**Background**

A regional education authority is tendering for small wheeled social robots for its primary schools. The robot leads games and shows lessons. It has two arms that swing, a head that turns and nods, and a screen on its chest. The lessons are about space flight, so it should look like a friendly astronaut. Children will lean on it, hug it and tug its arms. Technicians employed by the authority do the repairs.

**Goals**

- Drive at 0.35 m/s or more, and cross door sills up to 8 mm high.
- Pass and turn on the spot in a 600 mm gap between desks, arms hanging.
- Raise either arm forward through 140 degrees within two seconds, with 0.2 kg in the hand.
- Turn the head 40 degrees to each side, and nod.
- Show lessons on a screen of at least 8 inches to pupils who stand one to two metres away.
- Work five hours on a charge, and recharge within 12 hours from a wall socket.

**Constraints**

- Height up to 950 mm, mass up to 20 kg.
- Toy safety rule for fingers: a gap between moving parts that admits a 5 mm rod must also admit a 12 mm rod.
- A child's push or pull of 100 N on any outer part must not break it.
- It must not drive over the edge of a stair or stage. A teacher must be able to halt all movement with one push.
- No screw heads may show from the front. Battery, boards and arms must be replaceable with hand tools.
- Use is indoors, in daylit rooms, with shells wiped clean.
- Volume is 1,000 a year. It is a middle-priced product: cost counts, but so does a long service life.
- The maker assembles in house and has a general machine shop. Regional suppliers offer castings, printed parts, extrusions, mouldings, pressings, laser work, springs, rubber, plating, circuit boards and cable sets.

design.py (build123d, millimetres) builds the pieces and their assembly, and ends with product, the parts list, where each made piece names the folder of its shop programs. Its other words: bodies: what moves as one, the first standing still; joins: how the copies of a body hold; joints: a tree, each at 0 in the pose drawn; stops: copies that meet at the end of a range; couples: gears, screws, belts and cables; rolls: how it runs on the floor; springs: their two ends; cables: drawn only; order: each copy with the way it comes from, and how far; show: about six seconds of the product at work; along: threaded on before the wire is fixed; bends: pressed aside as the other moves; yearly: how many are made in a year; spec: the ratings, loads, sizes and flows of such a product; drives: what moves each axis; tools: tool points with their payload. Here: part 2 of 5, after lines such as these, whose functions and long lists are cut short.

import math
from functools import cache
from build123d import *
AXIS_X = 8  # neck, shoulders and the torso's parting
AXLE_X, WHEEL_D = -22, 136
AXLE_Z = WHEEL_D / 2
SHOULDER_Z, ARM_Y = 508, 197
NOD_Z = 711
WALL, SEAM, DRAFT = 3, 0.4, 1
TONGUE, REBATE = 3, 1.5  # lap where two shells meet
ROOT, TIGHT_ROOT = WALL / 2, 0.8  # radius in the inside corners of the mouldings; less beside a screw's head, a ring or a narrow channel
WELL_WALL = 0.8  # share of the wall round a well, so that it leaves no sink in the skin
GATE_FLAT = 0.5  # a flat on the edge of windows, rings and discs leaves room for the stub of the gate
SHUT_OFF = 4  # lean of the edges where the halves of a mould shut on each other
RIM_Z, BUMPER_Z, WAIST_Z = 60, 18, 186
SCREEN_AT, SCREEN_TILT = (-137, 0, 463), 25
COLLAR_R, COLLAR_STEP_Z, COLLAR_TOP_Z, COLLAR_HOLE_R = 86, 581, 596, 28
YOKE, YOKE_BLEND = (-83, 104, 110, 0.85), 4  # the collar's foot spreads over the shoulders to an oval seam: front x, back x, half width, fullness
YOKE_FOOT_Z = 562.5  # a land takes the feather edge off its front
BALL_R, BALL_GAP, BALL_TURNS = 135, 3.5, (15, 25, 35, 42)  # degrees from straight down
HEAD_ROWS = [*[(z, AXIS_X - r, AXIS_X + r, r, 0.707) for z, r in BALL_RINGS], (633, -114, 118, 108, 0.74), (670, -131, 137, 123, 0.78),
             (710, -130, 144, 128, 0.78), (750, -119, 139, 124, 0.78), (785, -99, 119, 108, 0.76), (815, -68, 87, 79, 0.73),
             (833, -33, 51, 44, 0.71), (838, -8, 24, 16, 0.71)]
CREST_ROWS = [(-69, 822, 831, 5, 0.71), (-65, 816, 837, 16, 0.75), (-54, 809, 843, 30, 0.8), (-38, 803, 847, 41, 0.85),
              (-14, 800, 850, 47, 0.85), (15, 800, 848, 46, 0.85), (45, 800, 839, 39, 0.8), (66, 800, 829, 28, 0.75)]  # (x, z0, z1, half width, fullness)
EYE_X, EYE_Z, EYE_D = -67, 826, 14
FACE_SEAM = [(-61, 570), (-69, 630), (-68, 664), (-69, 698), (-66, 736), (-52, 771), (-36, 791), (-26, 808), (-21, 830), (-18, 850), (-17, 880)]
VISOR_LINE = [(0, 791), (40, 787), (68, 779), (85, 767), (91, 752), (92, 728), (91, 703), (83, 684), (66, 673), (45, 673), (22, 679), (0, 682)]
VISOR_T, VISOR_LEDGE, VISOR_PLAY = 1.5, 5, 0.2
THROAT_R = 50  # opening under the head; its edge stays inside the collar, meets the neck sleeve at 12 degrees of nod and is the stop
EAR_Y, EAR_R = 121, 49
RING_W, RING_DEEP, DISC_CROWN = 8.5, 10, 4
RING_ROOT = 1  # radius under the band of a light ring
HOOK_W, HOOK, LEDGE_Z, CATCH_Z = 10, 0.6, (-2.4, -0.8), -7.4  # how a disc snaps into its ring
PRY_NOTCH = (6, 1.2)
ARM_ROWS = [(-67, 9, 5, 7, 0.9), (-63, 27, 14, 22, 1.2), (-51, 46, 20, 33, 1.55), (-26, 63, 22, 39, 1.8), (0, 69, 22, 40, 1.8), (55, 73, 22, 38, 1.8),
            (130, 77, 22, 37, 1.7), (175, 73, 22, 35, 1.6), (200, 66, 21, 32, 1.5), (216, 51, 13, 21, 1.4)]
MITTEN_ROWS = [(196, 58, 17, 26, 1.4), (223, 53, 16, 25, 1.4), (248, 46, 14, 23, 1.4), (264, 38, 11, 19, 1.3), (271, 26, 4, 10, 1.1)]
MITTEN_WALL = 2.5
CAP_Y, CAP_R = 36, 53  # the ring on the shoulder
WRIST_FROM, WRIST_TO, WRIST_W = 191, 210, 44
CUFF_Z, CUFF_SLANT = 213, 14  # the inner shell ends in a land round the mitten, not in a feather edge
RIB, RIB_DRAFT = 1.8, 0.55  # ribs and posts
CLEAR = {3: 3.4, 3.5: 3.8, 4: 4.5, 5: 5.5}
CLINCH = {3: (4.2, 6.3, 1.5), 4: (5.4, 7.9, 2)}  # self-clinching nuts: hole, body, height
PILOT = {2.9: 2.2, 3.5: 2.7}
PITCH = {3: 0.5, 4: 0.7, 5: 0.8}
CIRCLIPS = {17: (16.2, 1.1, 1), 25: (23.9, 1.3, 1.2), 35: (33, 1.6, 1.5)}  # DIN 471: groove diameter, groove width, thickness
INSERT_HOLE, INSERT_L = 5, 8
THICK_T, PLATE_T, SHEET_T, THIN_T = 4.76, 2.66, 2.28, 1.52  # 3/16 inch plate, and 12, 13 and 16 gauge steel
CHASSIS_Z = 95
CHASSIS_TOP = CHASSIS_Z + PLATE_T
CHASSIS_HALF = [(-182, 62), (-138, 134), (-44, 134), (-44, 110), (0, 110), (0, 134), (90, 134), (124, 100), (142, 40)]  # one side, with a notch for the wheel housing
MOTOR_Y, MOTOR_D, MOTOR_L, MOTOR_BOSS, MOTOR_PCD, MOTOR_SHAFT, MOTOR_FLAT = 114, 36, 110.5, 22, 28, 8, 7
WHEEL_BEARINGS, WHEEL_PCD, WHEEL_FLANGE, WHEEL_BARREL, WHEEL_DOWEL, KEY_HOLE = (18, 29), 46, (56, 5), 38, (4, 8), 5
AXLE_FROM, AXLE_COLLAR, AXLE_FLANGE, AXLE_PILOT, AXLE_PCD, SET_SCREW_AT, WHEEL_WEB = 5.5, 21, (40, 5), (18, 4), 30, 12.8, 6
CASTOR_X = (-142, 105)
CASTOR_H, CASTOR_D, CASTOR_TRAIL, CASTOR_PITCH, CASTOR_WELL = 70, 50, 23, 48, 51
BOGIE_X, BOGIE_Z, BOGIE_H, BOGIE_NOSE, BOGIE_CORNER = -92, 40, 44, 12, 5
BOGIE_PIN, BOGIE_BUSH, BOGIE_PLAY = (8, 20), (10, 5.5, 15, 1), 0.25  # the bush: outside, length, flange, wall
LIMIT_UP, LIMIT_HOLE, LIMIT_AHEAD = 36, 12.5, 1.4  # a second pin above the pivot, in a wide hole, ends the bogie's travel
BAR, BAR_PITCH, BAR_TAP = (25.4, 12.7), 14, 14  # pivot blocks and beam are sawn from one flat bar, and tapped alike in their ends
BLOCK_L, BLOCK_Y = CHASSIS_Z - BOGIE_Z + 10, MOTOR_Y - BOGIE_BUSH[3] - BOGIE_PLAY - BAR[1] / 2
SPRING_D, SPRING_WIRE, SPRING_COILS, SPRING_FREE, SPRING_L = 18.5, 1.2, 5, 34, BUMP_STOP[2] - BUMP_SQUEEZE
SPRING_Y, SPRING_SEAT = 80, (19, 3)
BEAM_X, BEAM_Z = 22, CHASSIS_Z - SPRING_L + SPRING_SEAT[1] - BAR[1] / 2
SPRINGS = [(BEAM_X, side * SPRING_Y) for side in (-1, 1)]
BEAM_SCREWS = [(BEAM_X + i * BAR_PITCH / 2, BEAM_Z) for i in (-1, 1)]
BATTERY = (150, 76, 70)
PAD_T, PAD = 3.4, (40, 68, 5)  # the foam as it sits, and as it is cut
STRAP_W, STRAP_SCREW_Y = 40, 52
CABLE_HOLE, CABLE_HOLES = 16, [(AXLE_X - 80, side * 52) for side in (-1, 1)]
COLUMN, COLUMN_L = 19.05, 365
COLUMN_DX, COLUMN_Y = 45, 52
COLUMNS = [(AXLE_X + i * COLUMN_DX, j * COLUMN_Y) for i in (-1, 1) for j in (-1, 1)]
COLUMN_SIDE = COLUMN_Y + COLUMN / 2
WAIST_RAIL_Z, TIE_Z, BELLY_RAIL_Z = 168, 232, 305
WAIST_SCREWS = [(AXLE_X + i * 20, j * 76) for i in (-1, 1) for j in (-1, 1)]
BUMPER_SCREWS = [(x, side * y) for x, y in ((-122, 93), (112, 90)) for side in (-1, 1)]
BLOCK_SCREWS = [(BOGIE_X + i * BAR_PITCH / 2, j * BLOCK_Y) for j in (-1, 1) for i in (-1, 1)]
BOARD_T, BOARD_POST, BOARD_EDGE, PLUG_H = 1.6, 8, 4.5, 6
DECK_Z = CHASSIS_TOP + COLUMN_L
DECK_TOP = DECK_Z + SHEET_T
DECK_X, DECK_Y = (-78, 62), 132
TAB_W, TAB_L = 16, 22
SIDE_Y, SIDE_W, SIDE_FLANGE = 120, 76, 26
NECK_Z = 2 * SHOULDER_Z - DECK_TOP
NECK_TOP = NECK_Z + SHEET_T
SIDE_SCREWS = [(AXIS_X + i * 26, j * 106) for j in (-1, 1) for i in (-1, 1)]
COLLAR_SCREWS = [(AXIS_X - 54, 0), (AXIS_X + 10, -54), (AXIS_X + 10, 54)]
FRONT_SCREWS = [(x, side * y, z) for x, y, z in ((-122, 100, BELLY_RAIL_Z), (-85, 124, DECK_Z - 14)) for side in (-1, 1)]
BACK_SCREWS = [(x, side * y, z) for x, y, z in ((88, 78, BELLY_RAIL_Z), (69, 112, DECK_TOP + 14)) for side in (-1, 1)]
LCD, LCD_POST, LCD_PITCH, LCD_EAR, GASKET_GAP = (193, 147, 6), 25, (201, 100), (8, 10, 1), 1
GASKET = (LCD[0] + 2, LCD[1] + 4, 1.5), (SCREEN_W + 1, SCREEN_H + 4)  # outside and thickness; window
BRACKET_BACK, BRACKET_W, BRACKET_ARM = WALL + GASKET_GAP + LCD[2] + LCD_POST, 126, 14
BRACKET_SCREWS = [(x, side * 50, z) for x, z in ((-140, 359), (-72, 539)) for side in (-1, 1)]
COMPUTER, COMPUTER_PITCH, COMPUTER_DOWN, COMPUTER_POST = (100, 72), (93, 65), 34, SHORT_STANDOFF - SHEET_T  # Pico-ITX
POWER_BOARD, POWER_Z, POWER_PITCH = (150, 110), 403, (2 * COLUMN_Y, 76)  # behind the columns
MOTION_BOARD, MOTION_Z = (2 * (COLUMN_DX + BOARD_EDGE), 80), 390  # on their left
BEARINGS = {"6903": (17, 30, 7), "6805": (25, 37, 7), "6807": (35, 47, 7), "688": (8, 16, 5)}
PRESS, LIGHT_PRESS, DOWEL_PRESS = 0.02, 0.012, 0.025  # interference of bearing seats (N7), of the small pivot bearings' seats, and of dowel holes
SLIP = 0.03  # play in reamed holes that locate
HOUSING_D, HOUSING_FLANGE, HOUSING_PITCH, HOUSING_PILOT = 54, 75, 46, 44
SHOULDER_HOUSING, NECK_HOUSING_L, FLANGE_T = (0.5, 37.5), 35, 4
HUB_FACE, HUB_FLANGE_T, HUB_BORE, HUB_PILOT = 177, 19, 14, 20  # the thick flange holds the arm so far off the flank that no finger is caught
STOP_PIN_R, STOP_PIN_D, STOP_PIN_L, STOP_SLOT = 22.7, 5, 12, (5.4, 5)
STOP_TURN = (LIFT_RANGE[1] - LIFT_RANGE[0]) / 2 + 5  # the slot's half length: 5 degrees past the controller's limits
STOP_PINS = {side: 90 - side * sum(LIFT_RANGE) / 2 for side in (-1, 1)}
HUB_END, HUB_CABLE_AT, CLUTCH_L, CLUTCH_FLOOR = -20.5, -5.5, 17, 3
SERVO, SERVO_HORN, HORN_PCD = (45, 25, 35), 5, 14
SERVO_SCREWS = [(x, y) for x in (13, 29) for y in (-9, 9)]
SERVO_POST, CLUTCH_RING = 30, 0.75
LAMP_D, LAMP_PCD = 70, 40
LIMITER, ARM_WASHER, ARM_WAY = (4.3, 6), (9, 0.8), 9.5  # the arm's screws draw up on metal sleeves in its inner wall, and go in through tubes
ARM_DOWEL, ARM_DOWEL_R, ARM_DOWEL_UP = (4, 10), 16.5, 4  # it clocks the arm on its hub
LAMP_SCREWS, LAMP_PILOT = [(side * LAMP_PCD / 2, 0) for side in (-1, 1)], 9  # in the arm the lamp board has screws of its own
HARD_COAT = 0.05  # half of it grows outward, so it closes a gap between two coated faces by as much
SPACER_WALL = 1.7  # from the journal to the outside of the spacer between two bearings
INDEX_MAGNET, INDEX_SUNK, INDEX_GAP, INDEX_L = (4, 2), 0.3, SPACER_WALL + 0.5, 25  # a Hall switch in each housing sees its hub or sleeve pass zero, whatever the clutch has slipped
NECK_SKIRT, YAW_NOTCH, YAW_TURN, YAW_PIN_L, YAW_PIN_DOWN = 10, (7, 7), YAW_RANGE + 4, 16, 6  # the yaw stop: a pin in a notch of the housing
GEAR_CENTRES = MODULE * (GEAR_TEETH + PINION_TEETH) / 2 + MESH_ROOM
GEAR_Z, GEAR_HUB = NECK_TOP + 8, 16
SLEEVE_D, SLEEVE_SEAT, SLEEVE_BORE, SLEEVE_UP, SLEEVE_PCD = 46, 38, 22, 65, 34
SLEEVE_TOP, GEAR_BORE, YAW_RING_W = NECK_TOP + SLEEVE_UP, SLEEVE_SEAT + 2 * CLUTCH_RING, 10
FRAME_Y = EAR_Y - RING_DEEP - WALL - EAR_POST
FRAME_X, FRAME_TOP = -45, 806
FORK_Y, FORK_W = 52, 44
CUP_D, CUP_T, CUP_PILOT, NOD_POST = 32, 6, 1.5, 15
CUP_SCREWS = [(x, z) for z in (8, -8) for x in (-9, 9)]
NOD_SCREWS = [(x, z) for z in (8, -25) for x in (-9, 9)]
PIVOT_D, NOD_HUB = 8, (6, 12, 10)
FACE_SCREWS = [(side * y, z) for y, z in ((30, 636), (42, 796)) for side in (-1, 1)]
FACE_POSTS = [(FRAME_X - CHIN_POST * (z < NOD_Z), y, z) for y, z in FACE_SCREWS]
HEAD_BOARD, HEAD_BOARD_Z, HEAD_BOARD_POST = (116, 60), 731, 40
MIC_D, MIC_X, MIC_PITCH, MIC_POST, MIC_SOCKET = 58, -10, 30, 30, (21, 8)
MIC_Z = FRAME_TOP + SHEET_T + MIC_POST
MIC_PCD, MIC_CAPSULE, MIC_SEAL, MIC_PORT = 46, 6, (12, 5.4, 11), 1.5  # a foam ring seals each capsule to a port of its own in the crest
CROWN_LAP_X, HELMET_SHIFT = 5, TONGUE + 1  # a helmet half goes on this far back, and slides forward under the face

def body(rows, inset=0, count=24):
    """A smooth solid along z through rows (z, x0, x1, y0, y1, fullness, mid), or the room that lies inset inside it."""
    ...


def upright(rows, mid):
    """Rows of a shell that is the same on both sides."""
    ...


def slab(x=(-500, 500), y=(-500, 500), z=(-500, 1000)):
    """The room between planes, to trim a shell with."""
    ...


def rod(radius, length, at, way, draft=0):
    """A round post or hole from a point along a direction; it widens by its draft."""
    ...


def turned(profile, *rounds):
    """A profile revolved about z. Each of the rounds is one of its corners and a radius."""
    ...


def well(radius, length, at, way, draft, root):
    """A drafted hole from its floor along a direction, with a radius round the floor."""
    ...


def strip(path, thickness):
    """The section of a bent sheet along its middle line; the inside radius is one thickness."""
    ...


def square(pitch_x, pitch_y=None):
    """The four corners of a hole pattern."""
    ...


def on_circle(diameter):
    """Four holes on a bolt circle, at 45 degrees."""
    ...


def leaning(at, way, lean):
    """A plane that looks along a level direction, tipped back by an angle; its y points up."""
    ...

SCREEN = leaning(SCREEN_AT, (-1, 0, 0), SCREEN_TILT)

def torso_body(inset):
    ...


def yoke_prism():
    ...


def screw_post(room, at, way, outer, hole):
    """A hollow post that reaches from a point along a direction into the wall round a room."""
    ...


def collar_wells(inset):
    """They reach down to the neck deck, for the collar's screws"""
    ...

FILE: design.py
def collar_form(inset):
    """A stepped ring that flows out into the shoulders. Its top is the socket for the head's ball."""
    top, foot, inside = COLLAR_TOP_Z - inset, [(0, NECK_TOP), (COLLAR_R - inset, NECK_TOP)], inset == WALL
    step, root, rim = (COLLAR_R - 1 - inset, COLLAR_STEP_Z - inset), (COLLAR_R - 5 - inset, COLLAR_STEP_Z - inset), (COLLAR_R - 6 - inset, top)
    if inside:
        ring = turned([*foot, step, root, rim, (0, top)], (step, ROOT), (root, ROOT))
    else:
        ring = turned([*foot, (*step, 1.5), root, (*rim, 1), (0, top)], (root, ROOT))
    with BuildPart() as form:
        add(torso_body(inset) & slab(z=(NECK_Z - 1 - bool(inset), 1000)))
        add(Pos(AXIS_X, 0, 0) * ring)
        fillet(form.edges(Select.NEW), YOKE_BLEND + inset)
        with Locations((AXIS_X, 0, NOD_Z)):
            Sphere(BALL_R + BALL_GAP + inset, rotation=(90, 0, 0), mode=Mode.SUBTRACT)
        add(collar_wells(inset), mode=Mode.SUBTRACT)
        if inside:
            fillet(form.edges(Select.NEW), ROOT)
            fillet(form.edges().group_by(Axis.Z)[-1], TIGHT_ROOT)
    return form.part


def make_collar():
    with BuildPart() as collar:
        add(collar_form(0))
        add(collar_form(WALL), mode=Mode.SUBTRACT)
        add(yoke_prism(), mode=Mode.INTERSECT)
        add(slab(x=(-500, AXIS_X - 0.8 * COLLAR_R), z=(0, YOKE_FOOT_Z)), mode=Mode.SUBTRACT)
        add(rod(COLLAR_HOLE_R, COLLAR_TOP_Z - NECK_TOP, (AXIS_X, 0, NECK_TOP), (0, 0, 1)), mode=Mode.SUBTRACT)
        add([rod(CLEAR[4] / 2, WALL + 2, (x, y, NECK_TOP - 1), (0, 0, 1)) for x, y in COLLAR_SCREWS], mode=Mode.SUBTRACT)
    return collar.part


# ======== Head

@cache
def skull(inset):
    return body(upright(HEAD_ROWS, AXIS_X), inset, 26)


@cache
def head_form(inset):
    rows = [(x, low, high, -half, half, full, (low + high) / 2) for x, low, high, half, full in CREST_ROWS]
    with BuildPart() as form:
        add(skull(inset))
        add(Plane((0, 0, 0), x_dir=(0, 0, 1), z_dir=(1, 0, 0)) * body(rows, inset, 20))
    return form.part


def face_side(side, shift=0):
    """All that lies ahead of the face's seam on one side; the seam leans back by the shut-off angle of the helmet's mould."""
    with BuildPart() as room:
        with BuildSketch(Plane.XZ) as outline:
            with BuildLine():
                seam = Spline(*[(x + shift, z) for x, z in FACE_SEAM])
                Polyline(seam @ 1, (-250, (seam @ 1).Y), (-250, (seam @ 0).Y), seam @ 0)
            make_face()
        extrude(outline.sketch, 200, dir=(math.tan(math.radians(SHUT_OFF)), side, 0))
    return room.part


def visor_prism(inset):
    """The visor's outline, drawn through the face along x."""
    line = Edge.make_spline([Vector(-150, y, z) for y, z in VISOR_LINE], tangents=[Vector(0, 1, 0), Vector(0, -1, 0)])
    inward = [line @ (k / 24) + Vector(0, (line % (k / 24)).Z, -(line % (k / 24)).Y) * inset for k in range(25)]
    inward += [Vector(p.X, -p.Y, p.Z) for p in inward[-2:0:-1]]
    return Solid.extrude(Face(Wire([Edge.make_spline(inward, periodic=True)])), (100, 0, 0))


MIC_SPOTS = [(MIC_X + x, y) for x, y in on_circle(MIC_PCD)]


def mic_ports(spots):
    """Straight up from the capsules."""
    return [rod(MIC_PORT / 2, 40, (x, y, MIC_Z + BOARD_T), (0, 0, 1)) for x, y in spots]


def make_face_shell():
    room = head_form(WALL)
    posts = [screw_post(room, at, (-1, 0, 0), 9, INSERT_HOLE - 0.2) for at in FACE_POSTS]
    with BuildPart() as shell:
        add(head_form(0))
        add(face_side(-1) + face_side(1), mode=Mode.INTERSECT)
        fillet(shell.edges().sort_by_distance((EYE_X, 0, EYE_Z - EYE_D))[0], ROOT)  # the foot of the crest
        add(room - posts, mode=Mode.SUBTRACT)
        add(head_form(REBATE - 0.1) - face_side(-1, -TONGUE) - face_side(1, -TONGUE), mode=Mode.SUBTRACT)  # rebate that rings the tongues of both helmet halves
        add(visor_prism(0) - skull(VISOR_T + 0.1), mode=Mode.SUBTRACT)  # ledge for the visor
        add(visor_prism(VISOR_LEDGE), mode=Mode.SUBTRACT)
        add(rod(EYE_D / 2 + 0.1, 30, (-80, 0, EYE_Z), (1, 0, 0)), mode=Mode.SUBTRACT)
        add(mic_ports(MIC_SPOTS[:2]), mode=Mode.SUBTRACT)
    return shell.part


def make_visor():
    with BuildPart() as visor:
        add(visor_prism(VISOR_PLAY))
        add(skull(0), mode=Mode.INTERSECT)
        add([skull(VISOR_T), slab(z=(VISOR_LINE[0][1] - VISOR_PLAY - GATE_FLAT, 1000))], mode=Mode.SUBTRACT)
    return visor.part


def ring_well(place, radius, inset):
    """The well that takes a light ring; the place is the middle of the ring's face."""
    return place * well(radius - RING_DEEP * math.tan(math.radians(2)) + WELL_WALL * inset, 40, (0, 0, -RING_DEEP - inset), (0, 0, 1), 2, TIGHT_ROOT + inset / 2)


def well_holes(place, diameter=CLEAR[4]):
    """For four screws, and for the lamp board's plug."""
    spots = [(0, 0, 11), *[(x, y, diameter / 2) for x, y in on_circle(LAMP_PCD)]]
    return [place * rod(radius, WALL + 2, (x, y, 1 - RING_DEEP), (0, 0, -1)) for x, y, radius in spots]


EARS = {side: Plane((AXIS_X, side * EAR_Y, NOD_Z), x_dir=(-side, 0, 0), z_dir=(0, side, 0)).location for side in (-1, 1)}


@cache
def helmet_form(inset):
    with BuildPart() as form:
        add(head_form(inset))
        add(slab(y=(TONGUE + bool(inset), 500)), mode=Mode.SUBTRACT)
        add(ring_well(EARS[-1], EAR_R, inset), mode=Mode.SUBTRACT)
        if inset == WALL:
            fillet(form.edges(Select.NEW), TIGHT_ROOT)
    return form.part


def throat():
    """Its centre lies beyond the parting, so that its edge leans there by the shut-off angle."""
    return rod(THROAT_R, 100, (AXIS_X, THROAT_R * math.sin(math.radians(SHUT_OFF)), 605), (0, 0, -1))


def crown_rebate(inset):
    """In the left half's coordinates."""
    return head_form(inset) & slab((CROWN_LAP_X - HELMET_SHIFT - 1, 500), (-TONGUE - SEAM, 50))


@cache
def helmet_shell():
    """What both halves share, with a tongue that goes under the face's edge."""
    with BuildPart() as shell:
        add(helmet_form(0))
        add(helmet_form(WALL), mode=Mode.SUBTRACT)
        add(face_side(-1, SEAM - TONGUE), mode=Mode.SUBTRACT)
        add(face_side(-1, SEAM) - head_form(REBATE + 0.1), mode=Mode.SUBTRACT)
        add([throat(), *well_holes(EARS[-1])], mode=Mode.SUBTRACT)
    return shell.part


def make_helmet_left():
    with BuildPart() as shell:
        add(helmet_shell())
        add(slab(y=(-SEAM / 4, 50)) - (head_form(REBATE + 0.1) & slab(x=(CROWN_LAP_X, 500))), mode=Mode.SUBTRACT)  # leaves a tongue over crown and nape
        add(mic_ports(MIC_SPOTS[2:3]), mode=Mode.SUBTRACT)
    return shell.part


def make_helmet_right():
    with BuildPart() as shell:
        add(mirror(helmet_shell() - slab(y=(-SEAM / 4, 50)) - crown_rebate(REBATE - 0.1), Plane.XZ, mode=Mode.PRIVATE))
        add(mic_ports(MIC_SPOTS[3:]), mode=Mode.SUBTRACT)
    return shell.part


def make_light_ring(radius):
    """Light guide: a band that shows, a skirt that is bonded in the well, and a ledge with a neck that the disc's hooks catch under."""
    outer, inner, (under, over) = radius - 0.1, radius - RING_W, LEDGE_Z
    foot = outer - RING_DEEP * math.tan(math.radians(2))
    heel, roots = (foot, -RING_DEEP), [(inner - 1.6, under), (outer - 2.2, under)]
    with BuildPart() as ring:
        add(turned([heel, (outer, 0, 0.4), (inner, 1.2, 0.3), (inner, over), (inner - 3, over, 0.4), (inner - 3, under), (inner - 2.95, CATCH_Z),
                    (inner - 1.8, CATCH_Z), *roots, (foot - 1.7, -RING_DEEP)], (heel, TIGHT_ROOT), *[(corner, RING_ROOT) for corner in roots]))
        split(bisect_by=leaning((outer - GATE_FLAT, 0, 0), (1, 0, 0), -2), keep=Keep.BOTTOM)
    return ring.part


def make_cap_disc(radius):
    """A shallow dome on two sprung hooks. Their 45 degree ramps hold about 50 N, and let go to a blade in the notch."""
    rim, over, tip = radius - RING_W - 0.15, LEDGE_Z[1], 0.5 - RING_DEEP
    leg, barb = rim - 2.95, CATCH_Z + 0.15 - HOOK
    with BuildPart() as between_sides:
        with BuildSketch():
            Rectangle(2 * radius, HOOK_W)
        extrude(amount=-RING_DEEP, taper=1)
    with BuildPart() as disc:
        with BuildSketch(Plane.XZ):
            with BuildLine():
                TangentArc((0, DISC_CROWN), (rim, 1.2), tangent=(1, 0))
                Polyline((rim, 1.2), (rim, over), (leg - 2, over))
                TangentArc((0, DISC_CROWN - 2.2), (leg - 2, over), tangent=(1, 0))
                Line((0, DISC_CROWN - 2.2), (0, DISC_CROWN))
            make_face()
        revolve(axis=Axis.Z)
        add(turned([(leg - 1.2, over), (leg, over), (leg, barb + HOOK), (leg + HOOK, barb), (leg - 0.3, tip), (leg - 0.9, tip)]) & between_sides.part)
        with BuildSketch():
            with Locations((0, -rim)):
                Rectangle(PRY_NOTCH[0], 2 * PRY_NOTCH[1])
        extrude(amount=DISC_CROWN, both=True, mode=Mode.SUBTRACT)
        split(bisect_by=Plane.ZX.offset(rim - GATE_FLAT), keep=Keep.BOTTOM)
    return disc.part


# ======== Arms: z runs from the shoulder to the hand, y points away from the torso

CAP = Plane((0, CAP_Y, 0), x_dir=(-1, 0, 0), z_dir=(0, 1, 0)).location


def limb(rows):
    return [(s, -half, half, -inward, outward, full, 0) for s, half, inward, outward, full in rows]


@cache
def arm_body(inset):
    return body(limb(ARM_ROWS), inset, 40)


@cache
def mitten_body(inset):
    rows = [(MITTEN_ROWS[0][0] - 2 * (inset > 0), *MITTEN_ROWS[0][1:]), *MITTEN_ROWS[1:]]
    return body(limb(rows), inset, 14)


@cache
def arm_inner_form(inset):
    with BuildPart() as form:
        add(arm_body(inset))
        add(slab(y=(TONGUE + bool(inset), 100)), mode=Mode.SUBTRACT)
        add(rod(HOUSING_D / 2 + 0.3 + inset, 10, (0, HUB_FACE - ARM_Y + inset, 0), (0, -1, 0), 10), mode=Mode.SUBTRACT)  # seat for the hub
    return form.part


@cache
def arm_outer_form(inset):
    with BuildPart() as form:
        add(arm_body(inset))
        add(slab(y=(-100, -bool(inset))), mode=Mode.SUBTRACT)
        add(ring_well(CAP, CAP_R, inset), mode=Mode.SUBTRACT)
        if inset == WALL:
            fillet(form.edges(Select.NEW), TIGHT_ROOT)
    return form.part


def arm_spine(side):
    """A tube from the seam to the wall, and four small ones that lead to the hub's screws. Shells and spines are bonded into one box."""
    way, reach, bore = (0, side, 0), 28, ARM_WAY / 2 + 0.45
    with BuildPart() as spine:
        add(rod(LAMP_PCD / 2 + 0.7, reach, (0, 0, 0), way, RIB_DRAFT))
        add(rod(LAMP_PCD / 2 - 0.7, reach, (0, 0, 0), way, -RIB_DRAFT), mode=Mode.SUBTRACT)
        add([rod(bore + 1.5, reach, (x, 0, z), way, RIB_DRAFT) for x, z in on_circle(LAMP_PCD)])
        add([rod(bore, reach, (x, 0, z), way, -RIB_DRAFT) for x, z in on_circle(LAMP_PCD)], mode=Mode.SUBTRACT)
    return spine.part


def make_arm_inner():
    with BuildPart() as shell:
        add(arm_inner_form(0))
        add(arm_inner_form(WALL) - arm_spine(-1), mode=Mode.SUBTRACT)
        add(slab(y=(0, 50)) - (arm_body(REBATE + 0.1) & slab(z=(-100, WRIST_FROM))), mode=Mode.SUBTRACT)  # leaves the tongue
        add(mitten_body(-0.2), mode=Mode.SUBTRACT)
        split(bisect_by=Plane(Pos(0, 0, CUFF_Z) * Rot(CUFF_SLANT, 0, 0)), keep=Keep.BOTTOM)
        spots = [(0, 0, HUB_PILOT + 0.2), (0, ARM_DOWEL_R, ARM_DOWEL[0] + 0.2), *[(x, z, LIMITER[1]) for x, z in on_circle(LAMP_PCD)]]
        add([rod(size / 2, WALL + 2, (x, HUB_FACE - ARM_Y - 1, z), (0, 1, 0)) for x, z, size in spots], mode=Mode.SUBTRACT)
    return shell.part


def wrist_prism(inset):
    with BuildPart() as prism:
        with BuildSketch(Plane.XZ.offset(-20)) as outline:
            with Locations((0, WRIST_FROM + inset)):
                Trapezoid(WRIST_W + 12 - 2 * inset, 40, 78, rotation=180, align=(Align.CENTER, Align.MAX))
            fillet(outline.vertices().group_by(Axis.Y)[0], 5 - inset)
        extrude(amount=-30)
    return prism.part


def lamp_pilots():
    return [CAP * rod(PILOT[3.5] / 2 + 0.05, LAMP_PILOT, (x, y, -RING_DEEP), (0, 0, -1), -RIB_DRAFT) for x, y in LAMP_SCREWS]


def make_arm_outer():
    bosses = [CAP * rod(3.6, LAMP_PILOT + 2, (x, y, -RING_DEEP), (0, 0, -1), -RIB_DRAFT) for x, y in LAMP_SCREWS]
    with BuildPart() as shell:
        add(arm_outer_form(0))
        add(arm_outer_form(WALL) - arm_spine(1) - bosses, mode=Mode.SUBTRACT)
        add((arm_body(REBATE - 0.1) & slab(y=(-1, TONGUE + SEAM), z=(-100, WRIST_FROM + SEAM))) - rod(LAMP_PCD, 20, (0, -10, 0), (0, 1, 0)), mode=Mode.SUBTRACT)  # rebate
        add([mitten_body(-0.2), wrist_prism(0)], mode=Mode.SUBTRACT)
        add(well_holes(CAP, ARM_WAY) + lamp_pilots(), mode=Mode.SUBTRACT)
    return shell.part


def make_wrist_window():
    with BuildPart() as window:
        add(wrist_prism(0.1) & slab(z=(WRIST_FROM + 0.1 + GATE_FLAT, 300)))
        add(arm_body(0), mode=Mode.INTERSECT)
        add([arm_body(WALL), mitten_body(-0.2), slab(z=(WRIST_TO, 300))], mode=Mode.SUBTRACT)
    return window.part


def make_mitten():
    with BuildPart() as mitten:
        add(mitten_body(0))
        add(mitten_body(MITTEN_WALL) & slab(z=(0, MITTEN_ROWS[-1][0] - MITTEN_WALL)), mode=Mode.SUBTRACT)
    return mitten.part


# ======== Sheet steel. All of it is hidden

def holes(spots, diameter, plane=Plane.XY, reach=4):
    """Holes through a sheet that lies on or near a plane."""
    return [rod(diameter / 2, 2 * reach, plane.from_local_coords((x, y, -reach)), plane.z_dir) for x, y in spots]


def board_holes(size, x=0, y=0):
    return [(x + i, y + j) for i, j in square(size[0] - 2 * BOARD_EDGE, size[1] - 2 * BOARD_EDGE)]


CASTOR_SCREWS = [(at + x, y) for at in CASTOR_X for x, y in square(CASTOR_PITCH)]
STRAP_SCREWS = [(AXLE_X, side * STRAP_SCREW_Y) for side in (-1, 1)]


def make_chassis():
    with BuildPart() as plate:
        with BuildSketch() as outline:
            Polygon(*[(x, -y) for x, y in CHASSIS_HALF], *CHASSIS_HALF[::-1], align=None)
            fillet(outline.vertices(), 5)
            with Locations(*CABLE_HOLES):
                Circle(CABLE_HOLE / 2, mode=Mode.SUBTRACT)
        extrude(amount=PLATE_T)
        for spots, diameter in ((SPRINGS + BUMPER_SCREWS + STRAP_SCREWS, CLINCH[4][0]), (COLUMNS + BLOCK_SCREWS + CASTOR_SCREWS, CLEAR[5])):
            with Locations(*spots):
                Hole(diameter / 2)
    return plate.part


WHEEL_DOWELS = [(side * WHEEL_PCD / 2, 0) for side in (-1, 1)]
BOGIE_PIVOT = (BOGIE_X - AXLE_X, BOGIE_Z - AXLE_Z)
BRACKET_REAMED = [([(0, 0)], MOTOR_BOSS + SLIP), (WHEEL_DOWELS, WHEEL_DOWEL[0] + SLIP), ([BOGIE_PIVOT], BOGIE_BUSH[0])]
BRACKET_DRILLED = [(on_circle(MOTOR_PCD), CLEAR[3]), (on_circle(WHEEL_PCD), CLEAR[4]), ([(x - AXLE_X, z - AXLE_Z) for x, z in BEAM_SCREWS], CLEAR[5]),
                   ([(BOGIE_PIVOT[0] - LIMIT_AHEAD, BOGIE_PIVOT[1] + LIMIT_UP)], LIMIT_HOLE)]


def make_drive_bracket(drilled=True):
    """A side of the bogie; the axle is z, and y is up. The motor's pilot and the housing's dowels are reamed in one jig, so that shaft and axle run in line."""
    (x, y), half, tail = BOGIE_PIVOT, BOGIE_H / 2, BEAM_X - AXLE_X + BAR[0] / 2 + 2
    with BuildPart() as bracket:
        with BuildSketch() as outline:
            Polygon((x - BOGIE_NOSE, y - BOGIE_NOSE), (x + BOGIE_NOSE, y - BOGIE_NOSE), (x / 2, -half), (tail - half, -half), (tail, 0), (tail, half), (x - BOGIE_NOSE, half), align=None)
            fillet(outline.vertices(), BOGIE_CORNER)
        extrude(amount=THICK_T)
        for spots, diameter in BRACKET_REAMED + BRACKET_DRILLED if drilled else ():
            with Locations(*spots):
                Hole(diameter / 2)
    return bracket.part


def make_battery_tray():
    end = BATTERY[0] / 2 + THIN_T + THIN_T / 2
    with BuildPart() as tray:
        with BuildSketch(Plane.XZ):
            add(strip([(-end, 22), (-end, THIN_T / 2), (end, THIN_T / 2), (end, 22)], THIN_T))
        extrude(amount=BATTERY[1] / 2, both=True)
        with BuildSketch():  # ears under the strap's feet
            RectangleRounded(STRAP_W, 2 * STRAP_SCREW_Y + 16, 3)
        extrude(amount=THIN_T)
        add(holes([(0, y) for _, y in STRAP_SCREWS], CLEAR[4]), mode=Mode.SUBTRACT)
    return tray.part


def make_battery_strap():
    side, top, foot = BATTERY[1] / 2 + 0.5 + THIN_T / 2, BATTERY[2] + PAD_T + THIN_T / 2, STRAP_SCREW_Y + 8
    with BuildPart() as strap:
        with BuildSketch(Plane.YZ):
            add(strip([(-foot, THIN_T / 2), (-side, THIN_T / 2), (-side, top), (side, top), (side, THIN_T / 2), (foot, THIN_T / 2)], THIN_T))
        extrude(amount=STRAP_W / 2, both=True)
        add(holes([(0, y) for _, y in STRAP_SCREWS], CLEAR[4]), mode=Mode.SUBTRACT)
    return strap.part


def make_waist_rail():
    """It lies against the columns on y = 0 and carries the cover's top on z = 0."""
    down = WAIST_Z - WALL - WAIST_RAIL_Z
    with BuildPart() as rail:
        with BuildSketch(Plane.YZ):
            add(strip([(SHEET_T / 2, -down - 8), (SHEET_T / 2, -SHEET_T / 2), (23, -SHEET_T / 2)], SHEET_T))
        extrude(amount=COLUMN_DX + 10, both=True)
        add(holes([(side * COLUMN_DX, -down) for side in (-1, 1)], CLEAR[4], Plane.XZ), mode=Mode.SUBTRACT)
        add(holes([(x - AXLE_X, y - COLUMN_SIDE) for x, y in WAIST_SCREWS if y > 0], CLINCH[4][0]), mode=Mode.SUBTRACT)
    return rail.part


def make_belly_rail():
    """Its ends are bent out to the lower screws of both torso shells."""
    (front, front_y, _), (back, back_y, _), web = FRONT_SCREWS[1], BACK_SCREWS[1], COLUMN_SIDE + SHEET_T / 2
    with BuildPart() as rail:
        with BuildSketch():
            add(strip([(front + SHEET_T / 2, front_y + 7), (front + SHEET_T / 2, web), (back - SHEET_T / 2, web), (back - SHEET_T / 2, back_y + 7)], SHEET_T))
        extrude(amount=12, both=True)
        add(holes([(x, 0) for x, y in COLUMNS if y > 0], CLEAR[4], Plane.XZ.offset(-web)), mode=Mode.SUBTRACT)
        add(holes([(front_y, 0)], CLEAR[3.5], Plane.YZ.offset(front)) + holes([(back_y, 0)], CLINCH[4][0], Plane.YZ.offset(back)), mode=Mode.SUBTRACT)
    return rail.part


def make_shoulder_deck():
    """Two tabs go down to the front shell's screws, two up to the back shell's."""
    with BuildPart() as deck:
        with BuildSketch() as outline:
            with Locations((sum(DECK_X) / 2, 0)):
                Rectangle(DECK_X[1] - DECK_X[0], 2 * DECK_Y)
            fillet(outline.vertices().group_by(Axis.X)[-1], 5)
            with Locations((AXLE_X, 0)):
                RectangleRounded(100, 64, 12, mode=Mode.SUBTRACT)
        extrude(amount=SHEET_T)
        for spots, edge, way, bore in ((FRONT_SCREWS[2:], DECK_X[0], -1, CLEAR[3.5]), (BACK_SCREWS[2:], DECK_X[1], 1, CLINCH[4][0])):
            for x, y, z in spots:
                with BuildSketch(Plane.XZ.offset(-y)):
                    add(strip([(edge, SHEET_T / 2), (x - way * SHEET_T / 2, SHEET_T / 2), (x - way * SHEET_T / 2, SHEET_T / 2 + way * TAB_L)], SHEET_T))
                extrude(amount=TAB_W / 2, both=True)
                add(holes([(y, z - DECK_Z)], bore, Plane.YZ.offset(x)), mode=Mode.SUBTRACT)
        add(holes(COLUMNS, CLEAR[5]) + holes(SIDE_SCREWS, CLEAR[4]), mode=Mode.SUBTRACT)
    return deck.part


def make_side_plate():
    """A channel between the decks; the shoulder's axis is z."""
    half = SHOULDER_Z - DECK_TOP - SHEET_T / 2
    with BuildPart() as plate:
        with BuildSketch(Plane.YZ):
            add(strip([(-half, 4 - SIDE_FLANGE), (-half, SHEET_T / 2), (half, SHEET_T / 2), (half, 4 - SIDE_FLANGE)], SHEET_T))
        extrude(amount=SIDE_W / 2, both=True)
        add(holes([(0, 0)], HOUSING_PILOT + 0.2) + holes(square(HOUSING_PITCH), CLEAR[4]), mode=Mode.SUBTRACT)
        add(holes([(x - AXIS_X, y - SIDE_Y) for x, y in SIDE_SCREWS if y > 0], CLINCH[4][0], Plane.XZ, half + 4), mode=Mode.SUBTRACT)
    return plate.part


def make_servo_plate():
    with BuildPart() as plate:
        with BuildSketch():
            with Locations((3, 0)):
                RectangleRounded(HOUSING_PITCH + 20, HOUSING_PITCH + 14, 5)
            Circle(10.5, mode=Mode.SUBTRACT)
        extrude(amount=SHEET_T)
        add(holes(square(HOUSING_PITCH), CLEAR[4]) + holes(SERVO_SCREWS, CLEAR[3]), mode=Mode.SUBTRACT)
    return plate.part


def make_neck_deck():
    with BuildPart() as deck:
        with BuildSketch() as outline:
            Rectangle(SIDE_W, 2 * SIDE_Y)
            with Locations((2, 0)):
                Rectangle(130, 130)
            fillet(outline.vertices(), 5)
            Circle(HOUSING_D / 2 + 0.1, mode=Mode.SUBTRACT)
            with Locations((GEAR_CENTRES, 0)):
                Circle(10.5, mode=Mode.SUBTRACT)
        extrude(amount=SHEET_T)
        add(holes(square(HOUSING_PITCH), CLEAR[4]) + holes([(x - AXIS_X, y) for x, y in COLLAR_SCREWS], CLINCH[4][0]), mode=Mode.SUBTRACT)
        add(holes([(x - AXIS_X, y) for x, y in SIDE_SCREWS], CLEAR[4]) + holes([(GEAR_CENTRES - y, x) for x, y in SERVO_SCREWS], CLEAR[3]), mode=Mode.SUBTRACT)
    return deck.part


COMPUTER_SCREWS = [(x, y - COMPUTER_DOWN) for x, y in square(*COMPUTER_PITCH)]


def make_screen_bracket():
    """Its middle leans with the screen and carries the computer; four arms reach the screen's ears, and its ends stand upright on the front shell's posts."""
    middle = SCREEN.offset(-BRACKET_BACK - SHEET_T / 2)
    (low_x, _, low_z), (high_x, _, high_z) = BRACKET_SCREWS[0], BRACKET_SCREWS[2]
    knees = [(x + SHEET_T / 2, middle.origin.Z + (x + SHEET_T / 2 - middle.origin.X) / math.tan(math.radians(SCREEN_TILT))) for x in (low_x, high_x)]
    with BuildPart() as bracket:
        with BuildSketch(Plane.XZ):
            add(strip([(knees[0][0], low_z - 7), *knees, (knees[1][0], high_z + 7)], SHEET_T))
        extrude(amount=BRACKET_W / 2, both=True)
        with BuildSketch(middle):
            with GridLocations(0, LCD_PITCH[1], 1, 2):
                RectangleRounded(LCD_PITCH[0] + 12, BRACKET_ARM, 4)
        extrude(amount=SHEET_T / 2, both=True)
        with BuildSketch(middle):  # way for the screen's cable
            with Locations((0, 26)):
                RectangleRounded(80, 30, 6)
        extrude(amount=SHEET_T, both=True, mode=Mode.SUBTRACT)
        add(holes(square(*LCD_PITCH), CLEAR[3], middle) + holes(COMPUTER_SCREWS, CLINCH[3][0], middle), mode=Mode.SUBTRACT)
        add([hole for x, y, z in BRACKET_SCREWS for hole in holes([(y, z)], CLEAR[3.5], Plane.YZ.offset(x))], mode=Mode.SUBTRACT)
    return bracket.part


def make_neck_fork(tapped=True):
    leg, up = FORK_Y + SHEET_T / 2, NOD_Z - SLEEVE_TOP
    with BuildPart() as fork:
        with BuildSketch(Plane.YZ):
            add(strip([(-leg, up + 17), (-leg, SHEET_T / 2), (leg, SHEET_T / 2), (leg, up + 17)], SHEET_T))
        extrude(amount=FORK_W / 2, both=True)
        fillet(fork.edges().filter_by(Axis.Y).group_by(Axis.Z)[-1], 12)
        add(holes([(0, 0)], SLEEVE_BORE) + holes(on_circle(SLEEVE_PCD), CLEAR[4]), mode=Mode.SUBTRACT)
        legs = Plane((0, 0, up), x_dir=(1, 0, 0), z_dir=(0, -1, 0))
        for spots, diameter in (([(0, 0)], BEARINGS["688"][1] + 0.2), (NOD_SCREWS, CLEAR[3]), (CUP_SCREWS[2:] * tapped, 3)):
            add(holes(spots, diameter, legs, leg + 4), mode=Mode.SUBTRACT)
    return fork.part


HEAD_BOARD_SCREWS = board_holes(HEAD_BOARD, 0, HEAD_BOARD_Z)
MIC_SCREWS = [(MIC_X, side * MIC_PITCH / 2) for side in (-1, 1)]

def make_head_frame():
    """A web behind the face, two legs that are screwed to the pivot hubs, and a shelf for the microphones."""
    web, leg, low = FRAME_X + SHEET_T / 2, FRAME_Y - SHEET_T / 2, FACE_SCREWS[0][1] - 8
    half = [(38, low), (61, NOD_Z - 30), (61, HEAD_BOARD_Z + 34), (50, FRAME_TOP - 5)]
    with BuildPart() as frame:
        with BuildSketch(Plane.YZ.offset(FRAME_X)) as outline:
            Polygon(*half, *[(-y, z) for y, z in half[::-1]], align=None)
            fillet(outline.vertices(), 4)
        extrude(amount=SHEET_T)
        with BuildSketch(Plane.XY.offset(NOD_Z)):
            add(strip([(AXIS_X + 22, -leg), (web, -leg), (web, leg), (AXIS_X + 22, leg)], SHEET_T))
        extrude(amount=22, both=True)
        with BuildSketch(Plane.XZ):
            add(strip([(web, FRAME_TOP - 10), (web, FRAME_TOP + SHEET_T / 2), (MIC_X + 8, FRAME_TOP + SHEET_T / 2)], SHEET_T))
        extrude(amount=MIC_PITCH / 2 + 8, both=True)
        with BuildSketch(Plane.XZ):  # slots with a lead-in guide the legs over the pivots' tips
            with Locations((AXIS_X + 15, NOD_Z)):
                SlotCenterToCenter(30, PIVOT_D + 0.3)
            with Locations((AXIS_X + 22, NOD_Z)):
                Rectangle(PIVOT_D + 1, PIVOT_D + 1, rotation=45)
        extrude(amount=FRAME_Y + 1, both=True, mode=Mode.SUBTRACT)
        with BuildSketch(Plane.YZ.offset(web)):  # ways for the cables
            with Locations((0, NOD_Z - 36), (0, HEAD_BOARD_Z + 10)):
                RectangleRounded(64, 44, 8)
        extrude(amount=SHEET_T, both=True, mode=Mode.SUBTRACT)
        add(holes([(AXIS_X + x, NOD_Z + z) for x, z in on_circle(LAMP_PCD)], CLEAR[4], Plane.XZ, FRAME_Y + 1), mode=Mode.SUBTRACT)
        add(holes(FACE_SCREWS, CLEAR[4], Plane.YZ.offset(web)) + holes(HEAD_BOARD_SCREWS, CLINCH[3][0], Plane.YZ.offset(web)), mode=Mode.SUBTRACT)
        add(holes(MIC_SCREWS, CLINCH[3][0], Plane.XY.offset(FRAME_TOP)), mode=Mode.SUBTRACT)
    return frame.part


def make_screen_gasket():
    with BuildPart() as gasket:
        with BuildSketch():
            RectangleRounded(*GASKET[0][:2], 3)
            RectangleRounded(*GASKET[1], 3, mode=Mode.SUBTRACT)
        extrude(amount=GASKET[0][2])
    return gasket.part


def make_battery_pad():
    with BuildPart() as pad:
        with BuildSketch():
            RectangleRounded(*PAD[:2], 3)
        extrude(amount=PAD[2])
    return pad.part


# ======== Sawn and turned pieces. Profiles are (radius, z) with a chamfer as third figure

# Every column has the holes for both boards.
COLUMN_TAPS = [((COLUMN / 2, 0, POWER_Z + z - CHASSIS_TOP), (-1, 0, 0)) for _, z in square(*POWER_PITCH)[:2]]
COLUMN_TAPS += [((0, -COLUMN / 2, z - CHASSIS_TOP), (0, 1, 0)) for _, z in board_holes(MOTION_BOARD, 0, MOTION_Z)[:2]]


def make_column():
    with BuildPart() as column:
        Box(COLUMN, COLUMN, COLUMN_L, align=(Align.CENTER, Align.CENTER, Align.MIN))
        add([tapped(5, 12, (0, 0, z), (0, 0, way)) for z, way in ((0, 1), (COLUMN_L, -1))], mode=Mode.SUBTRACT)
        add(holes([(0, z - CHASSIS_TOP) for z in (WAIST_RAIL_Z, BELLY_RAIL_Z)], 4, Plane.XZ, COLUMN), mode=Mode.SUBTRACT)
        add([tapped(3, 8, at, way) for at, way in COLUMN_TAPS], mode=Mode.SUBTRACT)
    return column.part


BLOCK_PINS = (BOGIE_Z - CHASSIS_Z, BOGIE_Z + LIMIT_UP - CHASSIS_Z)
BLOCK_TAPS = [((side * BAR_PITCH / 2, 0, 0), (0, 0, -1)) for side in (-1, 1)]
BEAM_TAPS = [((end * MOTOR_Y, side * BAR_PITCH / 2, 0), (-end, 0, 0)) for end in (-1, 1) for side in (-1, 1)]


def make_pivot_block():
    """It hangs from z = 0, and holds a pivot pin of the bogie and its limit pin."""
    with BuildPart() as block:
        Box(*BAR, BLOCK_L, align=(Align.CENTER, Align.CENTER, Align.MAX))
        add([tapped(5, BAR_TAP, at, way) for at, way in BLOCK_TAPS], mode=Mode.SUBTRACT)
        add(holes([(0, z) for z in BLOCK_PINS], BOGIE_PIN[0] - DOWEL_PRESS, Plane.XZ, BAR[1]), mode=Mode.SUBTRACT)
    return block.part


def make_bogie_beam():
    """It ties the bogie's sides together, along x. A spring stands in each seat, and the bump stop inside it meets the seat's floor."""
    with BuildPart() as beam:
        Box(2 * MOTOR_Y, *BAR)
        with Locations(*[(y, 0, BAR[1] / 2) for _, y in SPRINGS]):
            Hole(SPRING_SEAT[0] / 2, SPRING_SEAT[1])
        add([tapped(5, BAR_TAP, at, way) for at, way in BEAM_TAPS], mode=Mode.SUBTRACT)
    return beam.part


def make_bogie_spring():
    """Its coils are left off"""
    with BuildPart() as spring:
        with BuildSketch():
            Circle(SPRING_D / 2)
            Circle(SPRING_D / 2 - SPRING_WIRE, mode=Mode.SUBTRACT)
        extrude(amount=SPRING_L)
    return spring.part


def point_of(diameter):
    """The length of a twist drill's point."""
    return diameter / 2 / math.tan(math.radians(59))


def tapped(size, depth, at, way):
    """A blind thread; its core hole runs on three pitches and ends in the drill's point."""
    core, end = size - PITCH[size], depth + 3 * PITCH[size]
    return Plane(at, z_dir=way) * turned([(0, -1), (size / 2, -1), (size / 2, depth), (core / 2, depth), (core / 2, end), (0, end + point_of(core))])


def two_seats(bearing, near, far, mouth, end):
    """The bore of a housing from its end back to its mouth: a seat for each bearing, and a land between them."""
    outer, wide = BEARINGS[bearing][1] - PRESS, BEARINGS[bearing][2]
    return [(outer / 2, end, 0.4), (outer / 2, far), (outer / 2 - 1.5, far), (outer / 2 - 1.5, near + wide), (outer / 2, near + wide), (outer / 2, mouth, 0.4)]


def groove(shaft, z):
    """A DIN 471 groove that ends at z, as corners of a rising profile."""
    root, wide = CIRCLIPS[shaft][:2]
    return [(shaft / 2, z - wide), (root / 2, z - wide), (root / 2, z), (shaft / 2, z)]


AXLE_D, WHEEL_END = BEARINGS["6903"][0], WHEEL_BEARINGS[1] + BEARINGS["6903"][2]
WHEEL_HOUSING = [(17.5, THICK_T), (WHEEL_FLANGE[0] / 2, THICK_T, 0.5), (WHEEL_FLANGE[0] / 2, THICK_T + WHEEL_FLANGE[1], 0.5), (WHEEL_BARREL / 2, THICK_T + WHEEL_FLANGE[1]),
                 (WHEEL_BARREL / 2, WHEEL_END, 0.5), *two_seats("6903", *WHEEL_BEARINGS, THICK_T + 3, WHEEL_END), (17.5, THICK_T + 3)]
SET_SCREW_WAYS = [(1, 0, 0), (0, -1, 0)]  # onto the shaft's flat, and square to that


def make_wheel_housing():
    with BuildPart() as housing:
        add(turned(WHEEL_HOUSING))
        with Locations(*on_circle(WHEEL_PCD)):
            Hole(2)
        with Locations(*WHEEL_DOWELS):
            Hole((WHEEL_DOWEL[0] - DOWEL_PRESS) / 2)
        add([rod(KEY_HOLE / 2, WHEEL_BARREL, (0, 0, SET_SCREW_AT), way) for way in SET_SCREW_WAYS], mode=Mode.SUBTRACT)  # the axle's set screws go in through these
    return housing.part


SPACER_L = WHEEL_BEARINGS[1] - WHEEL_BEARINGS[0] - BEARINGS["6903"][2]
WHEEL_SPACER = [(AXLE_D / 2 + 0.1, 0, 0.3), (AXLE_COLLAR / 2, 0, 0.2), (AXLE_COLLAR / 2, SPACER_L, 0.2), (AXLE_D / 2 + 0.1, SPACER_L, 0.3)]


def make_wheel_spacer():
    """Between the inner rings, so that pressing the axle in doesn't load the balls."""
    return turned(WHEEL_SPACER)


WHEEL_SEAT, AXLE_SOCKET = WHEEL_END + 1 + AXLE_FLANGE[1], 21
AXLE = [(0, AXLE_FROM), (AXLE_D / 2, AXLE_FROM, 0.8), *groove(AXLE_D, WHEEL_BEARINGS[0]), (AXLE_D / 2, WHEEL_END), (AXLE_COLLAR / 2, WHEEL_END), (AXLE_COLLAR / 2, WHEEL_END + 1),
        (AXLE_FLANGE[0] / 2, WHEEL_END + 1, 0.4), (AXLE_FLANGE[0] / 2, WHEEL_SEAT, 0.4), (AXLE_PILOT[0] / 2, WHEEL_SEAT), (AXLE_PILOT[0] / 2, WHEEL_SEAT + AXLE_PILOT[1], 0.5),
        (0, WHEEL_SEAT + AXLE_PILOT[1])]


def reamed(size, depth, at, way):
    """A blind reamed hole; the drill goes one deeper."""
    core = size - 0.2
    return Plane(at, z_dir=way) * turned([(0, -1), (size / 2, -1), (size / 2, depth), (core / 2, depth), (core / 2, depth + 1), (0, depth + 1 + point_of(core))])


def make_axle():
    """The wheel is screwed to its flange."""
    with BuildPart() as axle:
        add(turned(AXLE))
        add(reamed(MOTOR_SHAFT, AXLE_SOCKET - AXLE_FROM, (0, 0, AXLE_FROM), (0, 0, 1)), mode=Mode.SUBTRACT)
        add([rod(2, AXLE_D, (0, 0, SET_SCREW_AT), way) for way in SET_SCREW_WAYS], mode=Mode.SUBTRACT)
        with Locations(*on_circle(AXLE_PCD)):
            Hole(2)
    return axle.part


INDEX_POCKET = (INDEX_MAGNET[0] + 0.1, INDEX_MAGNET[1] + INDEX_SUNK)


def index_pocket(at, way):
    radius, depth = INDEX_POCKET[0] / 2, INDEX_POCKET[1]
    return Plane(at, z_dir=way) * turned([(0, -1), (radius, -1), (radius, depth), (0, depth + point_of(2 * radius))])


def spacer(bearing, near, far):
    """Between two inner rings, so that pressing the journal in doesn't load the balls. The index switch senses its magnet through the wall."""
    journal, _, wide = BEARINGS[bearing]
    bore, outside = journal / 2 + 0.1, journal / 2 + SPACER_WALL
    return [(bore, near + wide, 0.3), (outside, near + wide, 0.2), (outside, far, 0.2), (bore, far, 0.3)]


SHOULDER_BEARINGS = (SHOULDER_HOUSING[0], SHOULDER_HOUSING[1] - BEARINGS["6805"][2])
SHOULDER_SPACER = spacer("6805", *SHOULDER_BEARINGS)
SHOULDER_INDEX = sum(SHOULDER_HOUSING) / 2
SHOULDER_PROFILE = [(HOUSING_PILOT / 2, SHOULDER_HOUSING[0], 0.4), (HOUSING_PILOT / 2, SHEET_T), (HOUSING_FLANGE / 2, SHEET_T, 0.5), (HOUSING_FLANGE / 2, SHEET_T + FLANGE_T, 0.5),
                    (HOUSING_D / 2, SHEET_T + FLANGE_T), (HOUSING_D / 2, SHOULDER_HOUSING[1], 0.5), *two_seats("6805", *SHOULDER_BEARINGS, *SHOULDER_HOUSING)]


def make_shoulder_housing():
    with BuildPart() as housing:
        add(turned(SHOULDER_PROFILE))
        with Locations(*square(HOUSING_PITCH)):
            Hole(CLEAR[4] / 2)
        with BuildSketch(Plane.XY.offset(SHOULDER_HOUSING[1])):  # the stop pin runs in this
            SlotArc(CenterArc((0, 0), STOP_PIN_R, 90 - STOP_TURN, 2 * STOP_TURN, mode=Mode.PRIVATE), STOP_SLOT[0])
        extrude(amount=-STOP_SLOT[1], mode=Mode.SUBTRACT)
        add(rod(2.5, HOUSING_D, (0, 0, SHOULDER_INDEX), (0, -1, 0)), mode=Mode.SUBTRACT)  # M5 for the index switch
    return housing.part


def make_shoulder_spacer():
    return turned(SHOULDER_SPACER)


HUB_TOP, HUB_D = HUB_FACE - SIDE_Y, BEARINGS["6805"][0]
HUB = [(HUB_BORE / 2, HUB_END, 0.5), (HUB_D / 2, HUB_END, 0.8), *groove(HUB_D, SHOULDER_HOUSING[0]), (HUB_D / 2, SHOULDER_HOUSING[1]), (HUB_D / 2 + 1.7, SHOULDER_HOUSING[1]),
       (HUB_D / 2 + 1.7, HUB_TOP - HUB_FLANGE_T), (HOUSING_D / 2, HUB_TOP - HUB_FLANGE_T, 0.5), (HOUSING_D / 2, HUB_TOP, 0.5), (HUB_PILOT / 2, HUB_TOP),
       (HUB_PILOT / 2, HUB_TOP + 2.5, 0.5), (HUB_BORE / 2, HUB_TOP + 2.5, 0.5)]


def make_shoulder_hub():
    with BuildPart() as hub:
        add(turned(HUB))
        add([tapped(4, 8, (x, y, HUB_TOP), (0, 0, -1)) for x, y in on_circle(LAMP_PCD)], mode=Mode.SUBTRACT)
        with PolarLocations(STOP_PIN_R, 2, STOP_PINS[1], 2 * (STOP_PINS[-1] - STOP_PINS[1])):  # one for the left arm, one for the right
            Hole((STOP_PIN_D - DOWEL_PRESS) / 2)
        with Locations((0, -ARM_DOWEL_R)):
            Hole((ARM_DOWEL[0] - DOWEL_PRESS) / 2)
        add(rod(3, HUB_D, (0, 0, HUB_CABLE_AT), (0, -1, 0)), mode=Mode.SUBTRACT)  # the lamp's lead comes out here
        add(index_pocket((0, -HUB_D / 2, SHOULDER_INDEX), (0, 1, 0)), mode=Mode.SUBTRACT)
    return hub.part


CLUTCH_R = HUB_D / 2 + CLUTCH_RING
CLUTCH = [(3, 0), (CLUTCH_R + 2.5, 0, 0.4), (CLUTCH_R + 2.5, CLUTCH_L, 0.4), (CLUTCH_R, CLUTCH_L, 0.5), (CLUTCH_R, 6.5), (CLUTCH_R - 2, 6.5), (CLUTCH_R - 2, CLUTCH_FLOOR), (3, CLUTCH_FLOOR)]


def make_clutch_cup():
    """It turns the hub through a tolerance ring, which slips at about 3 N m."""
    with BuildPart() as cup:
        add(turned(CLUTCH))
        with Locations(*on_circle(HORN_PCD)):
            Hole(CLEAR[3] / 2)
    return cup.part


NECK_FOOT = FLANGE_T - NECK_HOUSING_L
NECK_BEARINGS = (NECK_FOOT, FLANGE_T - BEARINGS["6807"][2])
NECK_SPACER = spacer("6807", *NECK_BEARINGS)
SKIRT_END, SKIRT_R, YAW_PIN_Z = NECK_FOOT - NECK_SKIRT, BEARINGS["6807"][1] / 2 + 0.5, NECK_FOOT - YAW_PIN_DOWN
NOTCH_R, NECK_INDEX = (SKIRT_R + HOUSING_D / 2) / 2, (NECK_FOOT + FLANGE_T) / 2
NECK_HOUSING = [(HOUSING_D / 2, SKIRT_END, 0.5), (HOUSING_D / 2, 0), (HOUSING_FLANGE / 2, 0, 0.5), (HOUSING_FLANGE / 2, FLANGE_T, 0.5),
                *two_seats("6807", *NECK_BEARINGS, NECK_FOOT, FLANGE_T)[:-1], ((BEARINGS["6807"][1] - PRESS) / 2, NECK_FOOT), (SKIRT_R, NECK_FOOT - 1.5), (SKIRT_R, SKIRT_END, 0.4)]


def make_neck_housing():
    with BuildPart() as housing:
        add(turned(NECK_HOUSING))
        with Locations(*square(HOUSING_PITCH)):
            Hole(2)
        with BuildSketch(Plane.XY.offset(SKIRT_END)):  # its ends stop the head at 50 degrees, before the cables are wrung
            SlotArc(CenterArc((0, 0), NOTCH_R, 180 - YAW_TURN, 2 * YAW_TURN, mode=Mode.PRIVATE), YAW_NOTCH[0])
        extrude(amount=YAW_NOTCH[1], mode=Mode.SUBTRACT)
        add(rod(2.5, HOUSING_D, (0, 0, NECK_INDEX), (-1, 0, 0)), mode=Mode.SUBTRACT)  # M5 for the index switch
    return housing.part


def make_neck_spacer():
    return turned(NECK_SPACER)


JOURNAL, GEAR_TOP, YAW_RING_TOP = BEARINGS["6807"][0], GEAR_Z - NECK_TOP + GEAR_HUB, FLANGE_T + 0.6 + YAW_RING_W
GEAR_PILOT = GEAR_BORE - 0.06 - 2 * HARD_COAT
SLEEVE = [(SLEEVE_BORE / 2, SKIRT_END - 3, 1), (JOURNAL / 2, SKIRT_END - 3, 0.8), *groove(JOURNAL, NECK_FOOT), (JOURNAL / 2, FLANGE_T), (SLEEVE_SEAT / 2, FLANGE_T, 0.3),
          (SLEEVE_SEAT / 2, YAW_RING_TOP), (GEAR_PILOT / 2, YAW_RING_TOP, 0.2), (GEAR_PILOT / 2, GEAR_TOP), (SLEEVE_D / 2, GEAR_TOP, 0.4), (SLEEVE_D / 2, SLEEVE_UP, 0.5),
          (SLEEVE_BORE / 2, SLEEVE_UP, 1)]


def make_neck_sleeve():
    with BuildPart() as sleeve:
        add(turned(SLEEVE))
        add([tapped(4, 10, (x, y, SLEEVE_UP), (0, 0, -1)) for x, y in on_circle(SLEEVE_PCD)], mode=Mode.SUBTRACT)
        add(index_pocket((-JOURNAL / 2, 0, NECK_INDEX), (1, 0, 0)), mode=Mode.SUBTRACT)
        add(rod((STOP_PIN_D - DOWEL_PRESS) / 2, SLEEVE_D, (0, 0, YAW_PIN_Z), (-1, 0, 0)), mode=Mode.SUBTRACT)
    return sleeve.part


CUP_BORE, CUP_SEAT = BEARINGS["688"][1] - LIGHT_PRESS, BEARINGS["688"][2] - CUP_PILOT
CUP = [(CUP_BORE / 2, 0, 0.3), (CUP_D / 2, 0, 0.4), (CUP_D / 2, CUP_T, 0.4), (6.5, CUP_T), (6.5, CUP_SEAT), (CUP_BORE / 2, CUP_SEAT)]


def make_bearing_cup():
    """Its bearing stands proud and centres it in the fork."""
    with BuildPart() as cup:
        add(turned(CUP))
        with Locations(*CUP_SCREWS):
            Hole(CLEAR[3] / 2)
    return cup.part


# The pivots' z runs outward from the fork's inner face.
PIVOT_FROM, PIVOT_NECK, PIVOT_SEAT, PIVOT_TIP = 1.5 - NOD_POST, SHEET_T - CUP_PILOT, FRAME_Y - SHEET_T - FORK_Y, FRAME_Y - FORK_Y
PIVOT_SHOULDER, NOD_CLUTCH_R, NOD_SOCKET, SHAFT_SOCKET = 5.2, NOD_HUB[1] / 2 + CLUTCH_RING, NOD_HUB[2] + 0.3, 12.8
PIVOT_END = [(PIVOT_SHOULDER, PIVOT_NECK), (PIVOT_D / 2, PIVOT_NECK), (PIVOT_D / 2, PIVOT_TIP, 0.5), (0, PIVOT_TIP)]
MAGNET, MAGNET_FROM = (6, 2.5), PIVOT_FROM + 1  # 1.5 from the sensor's chip
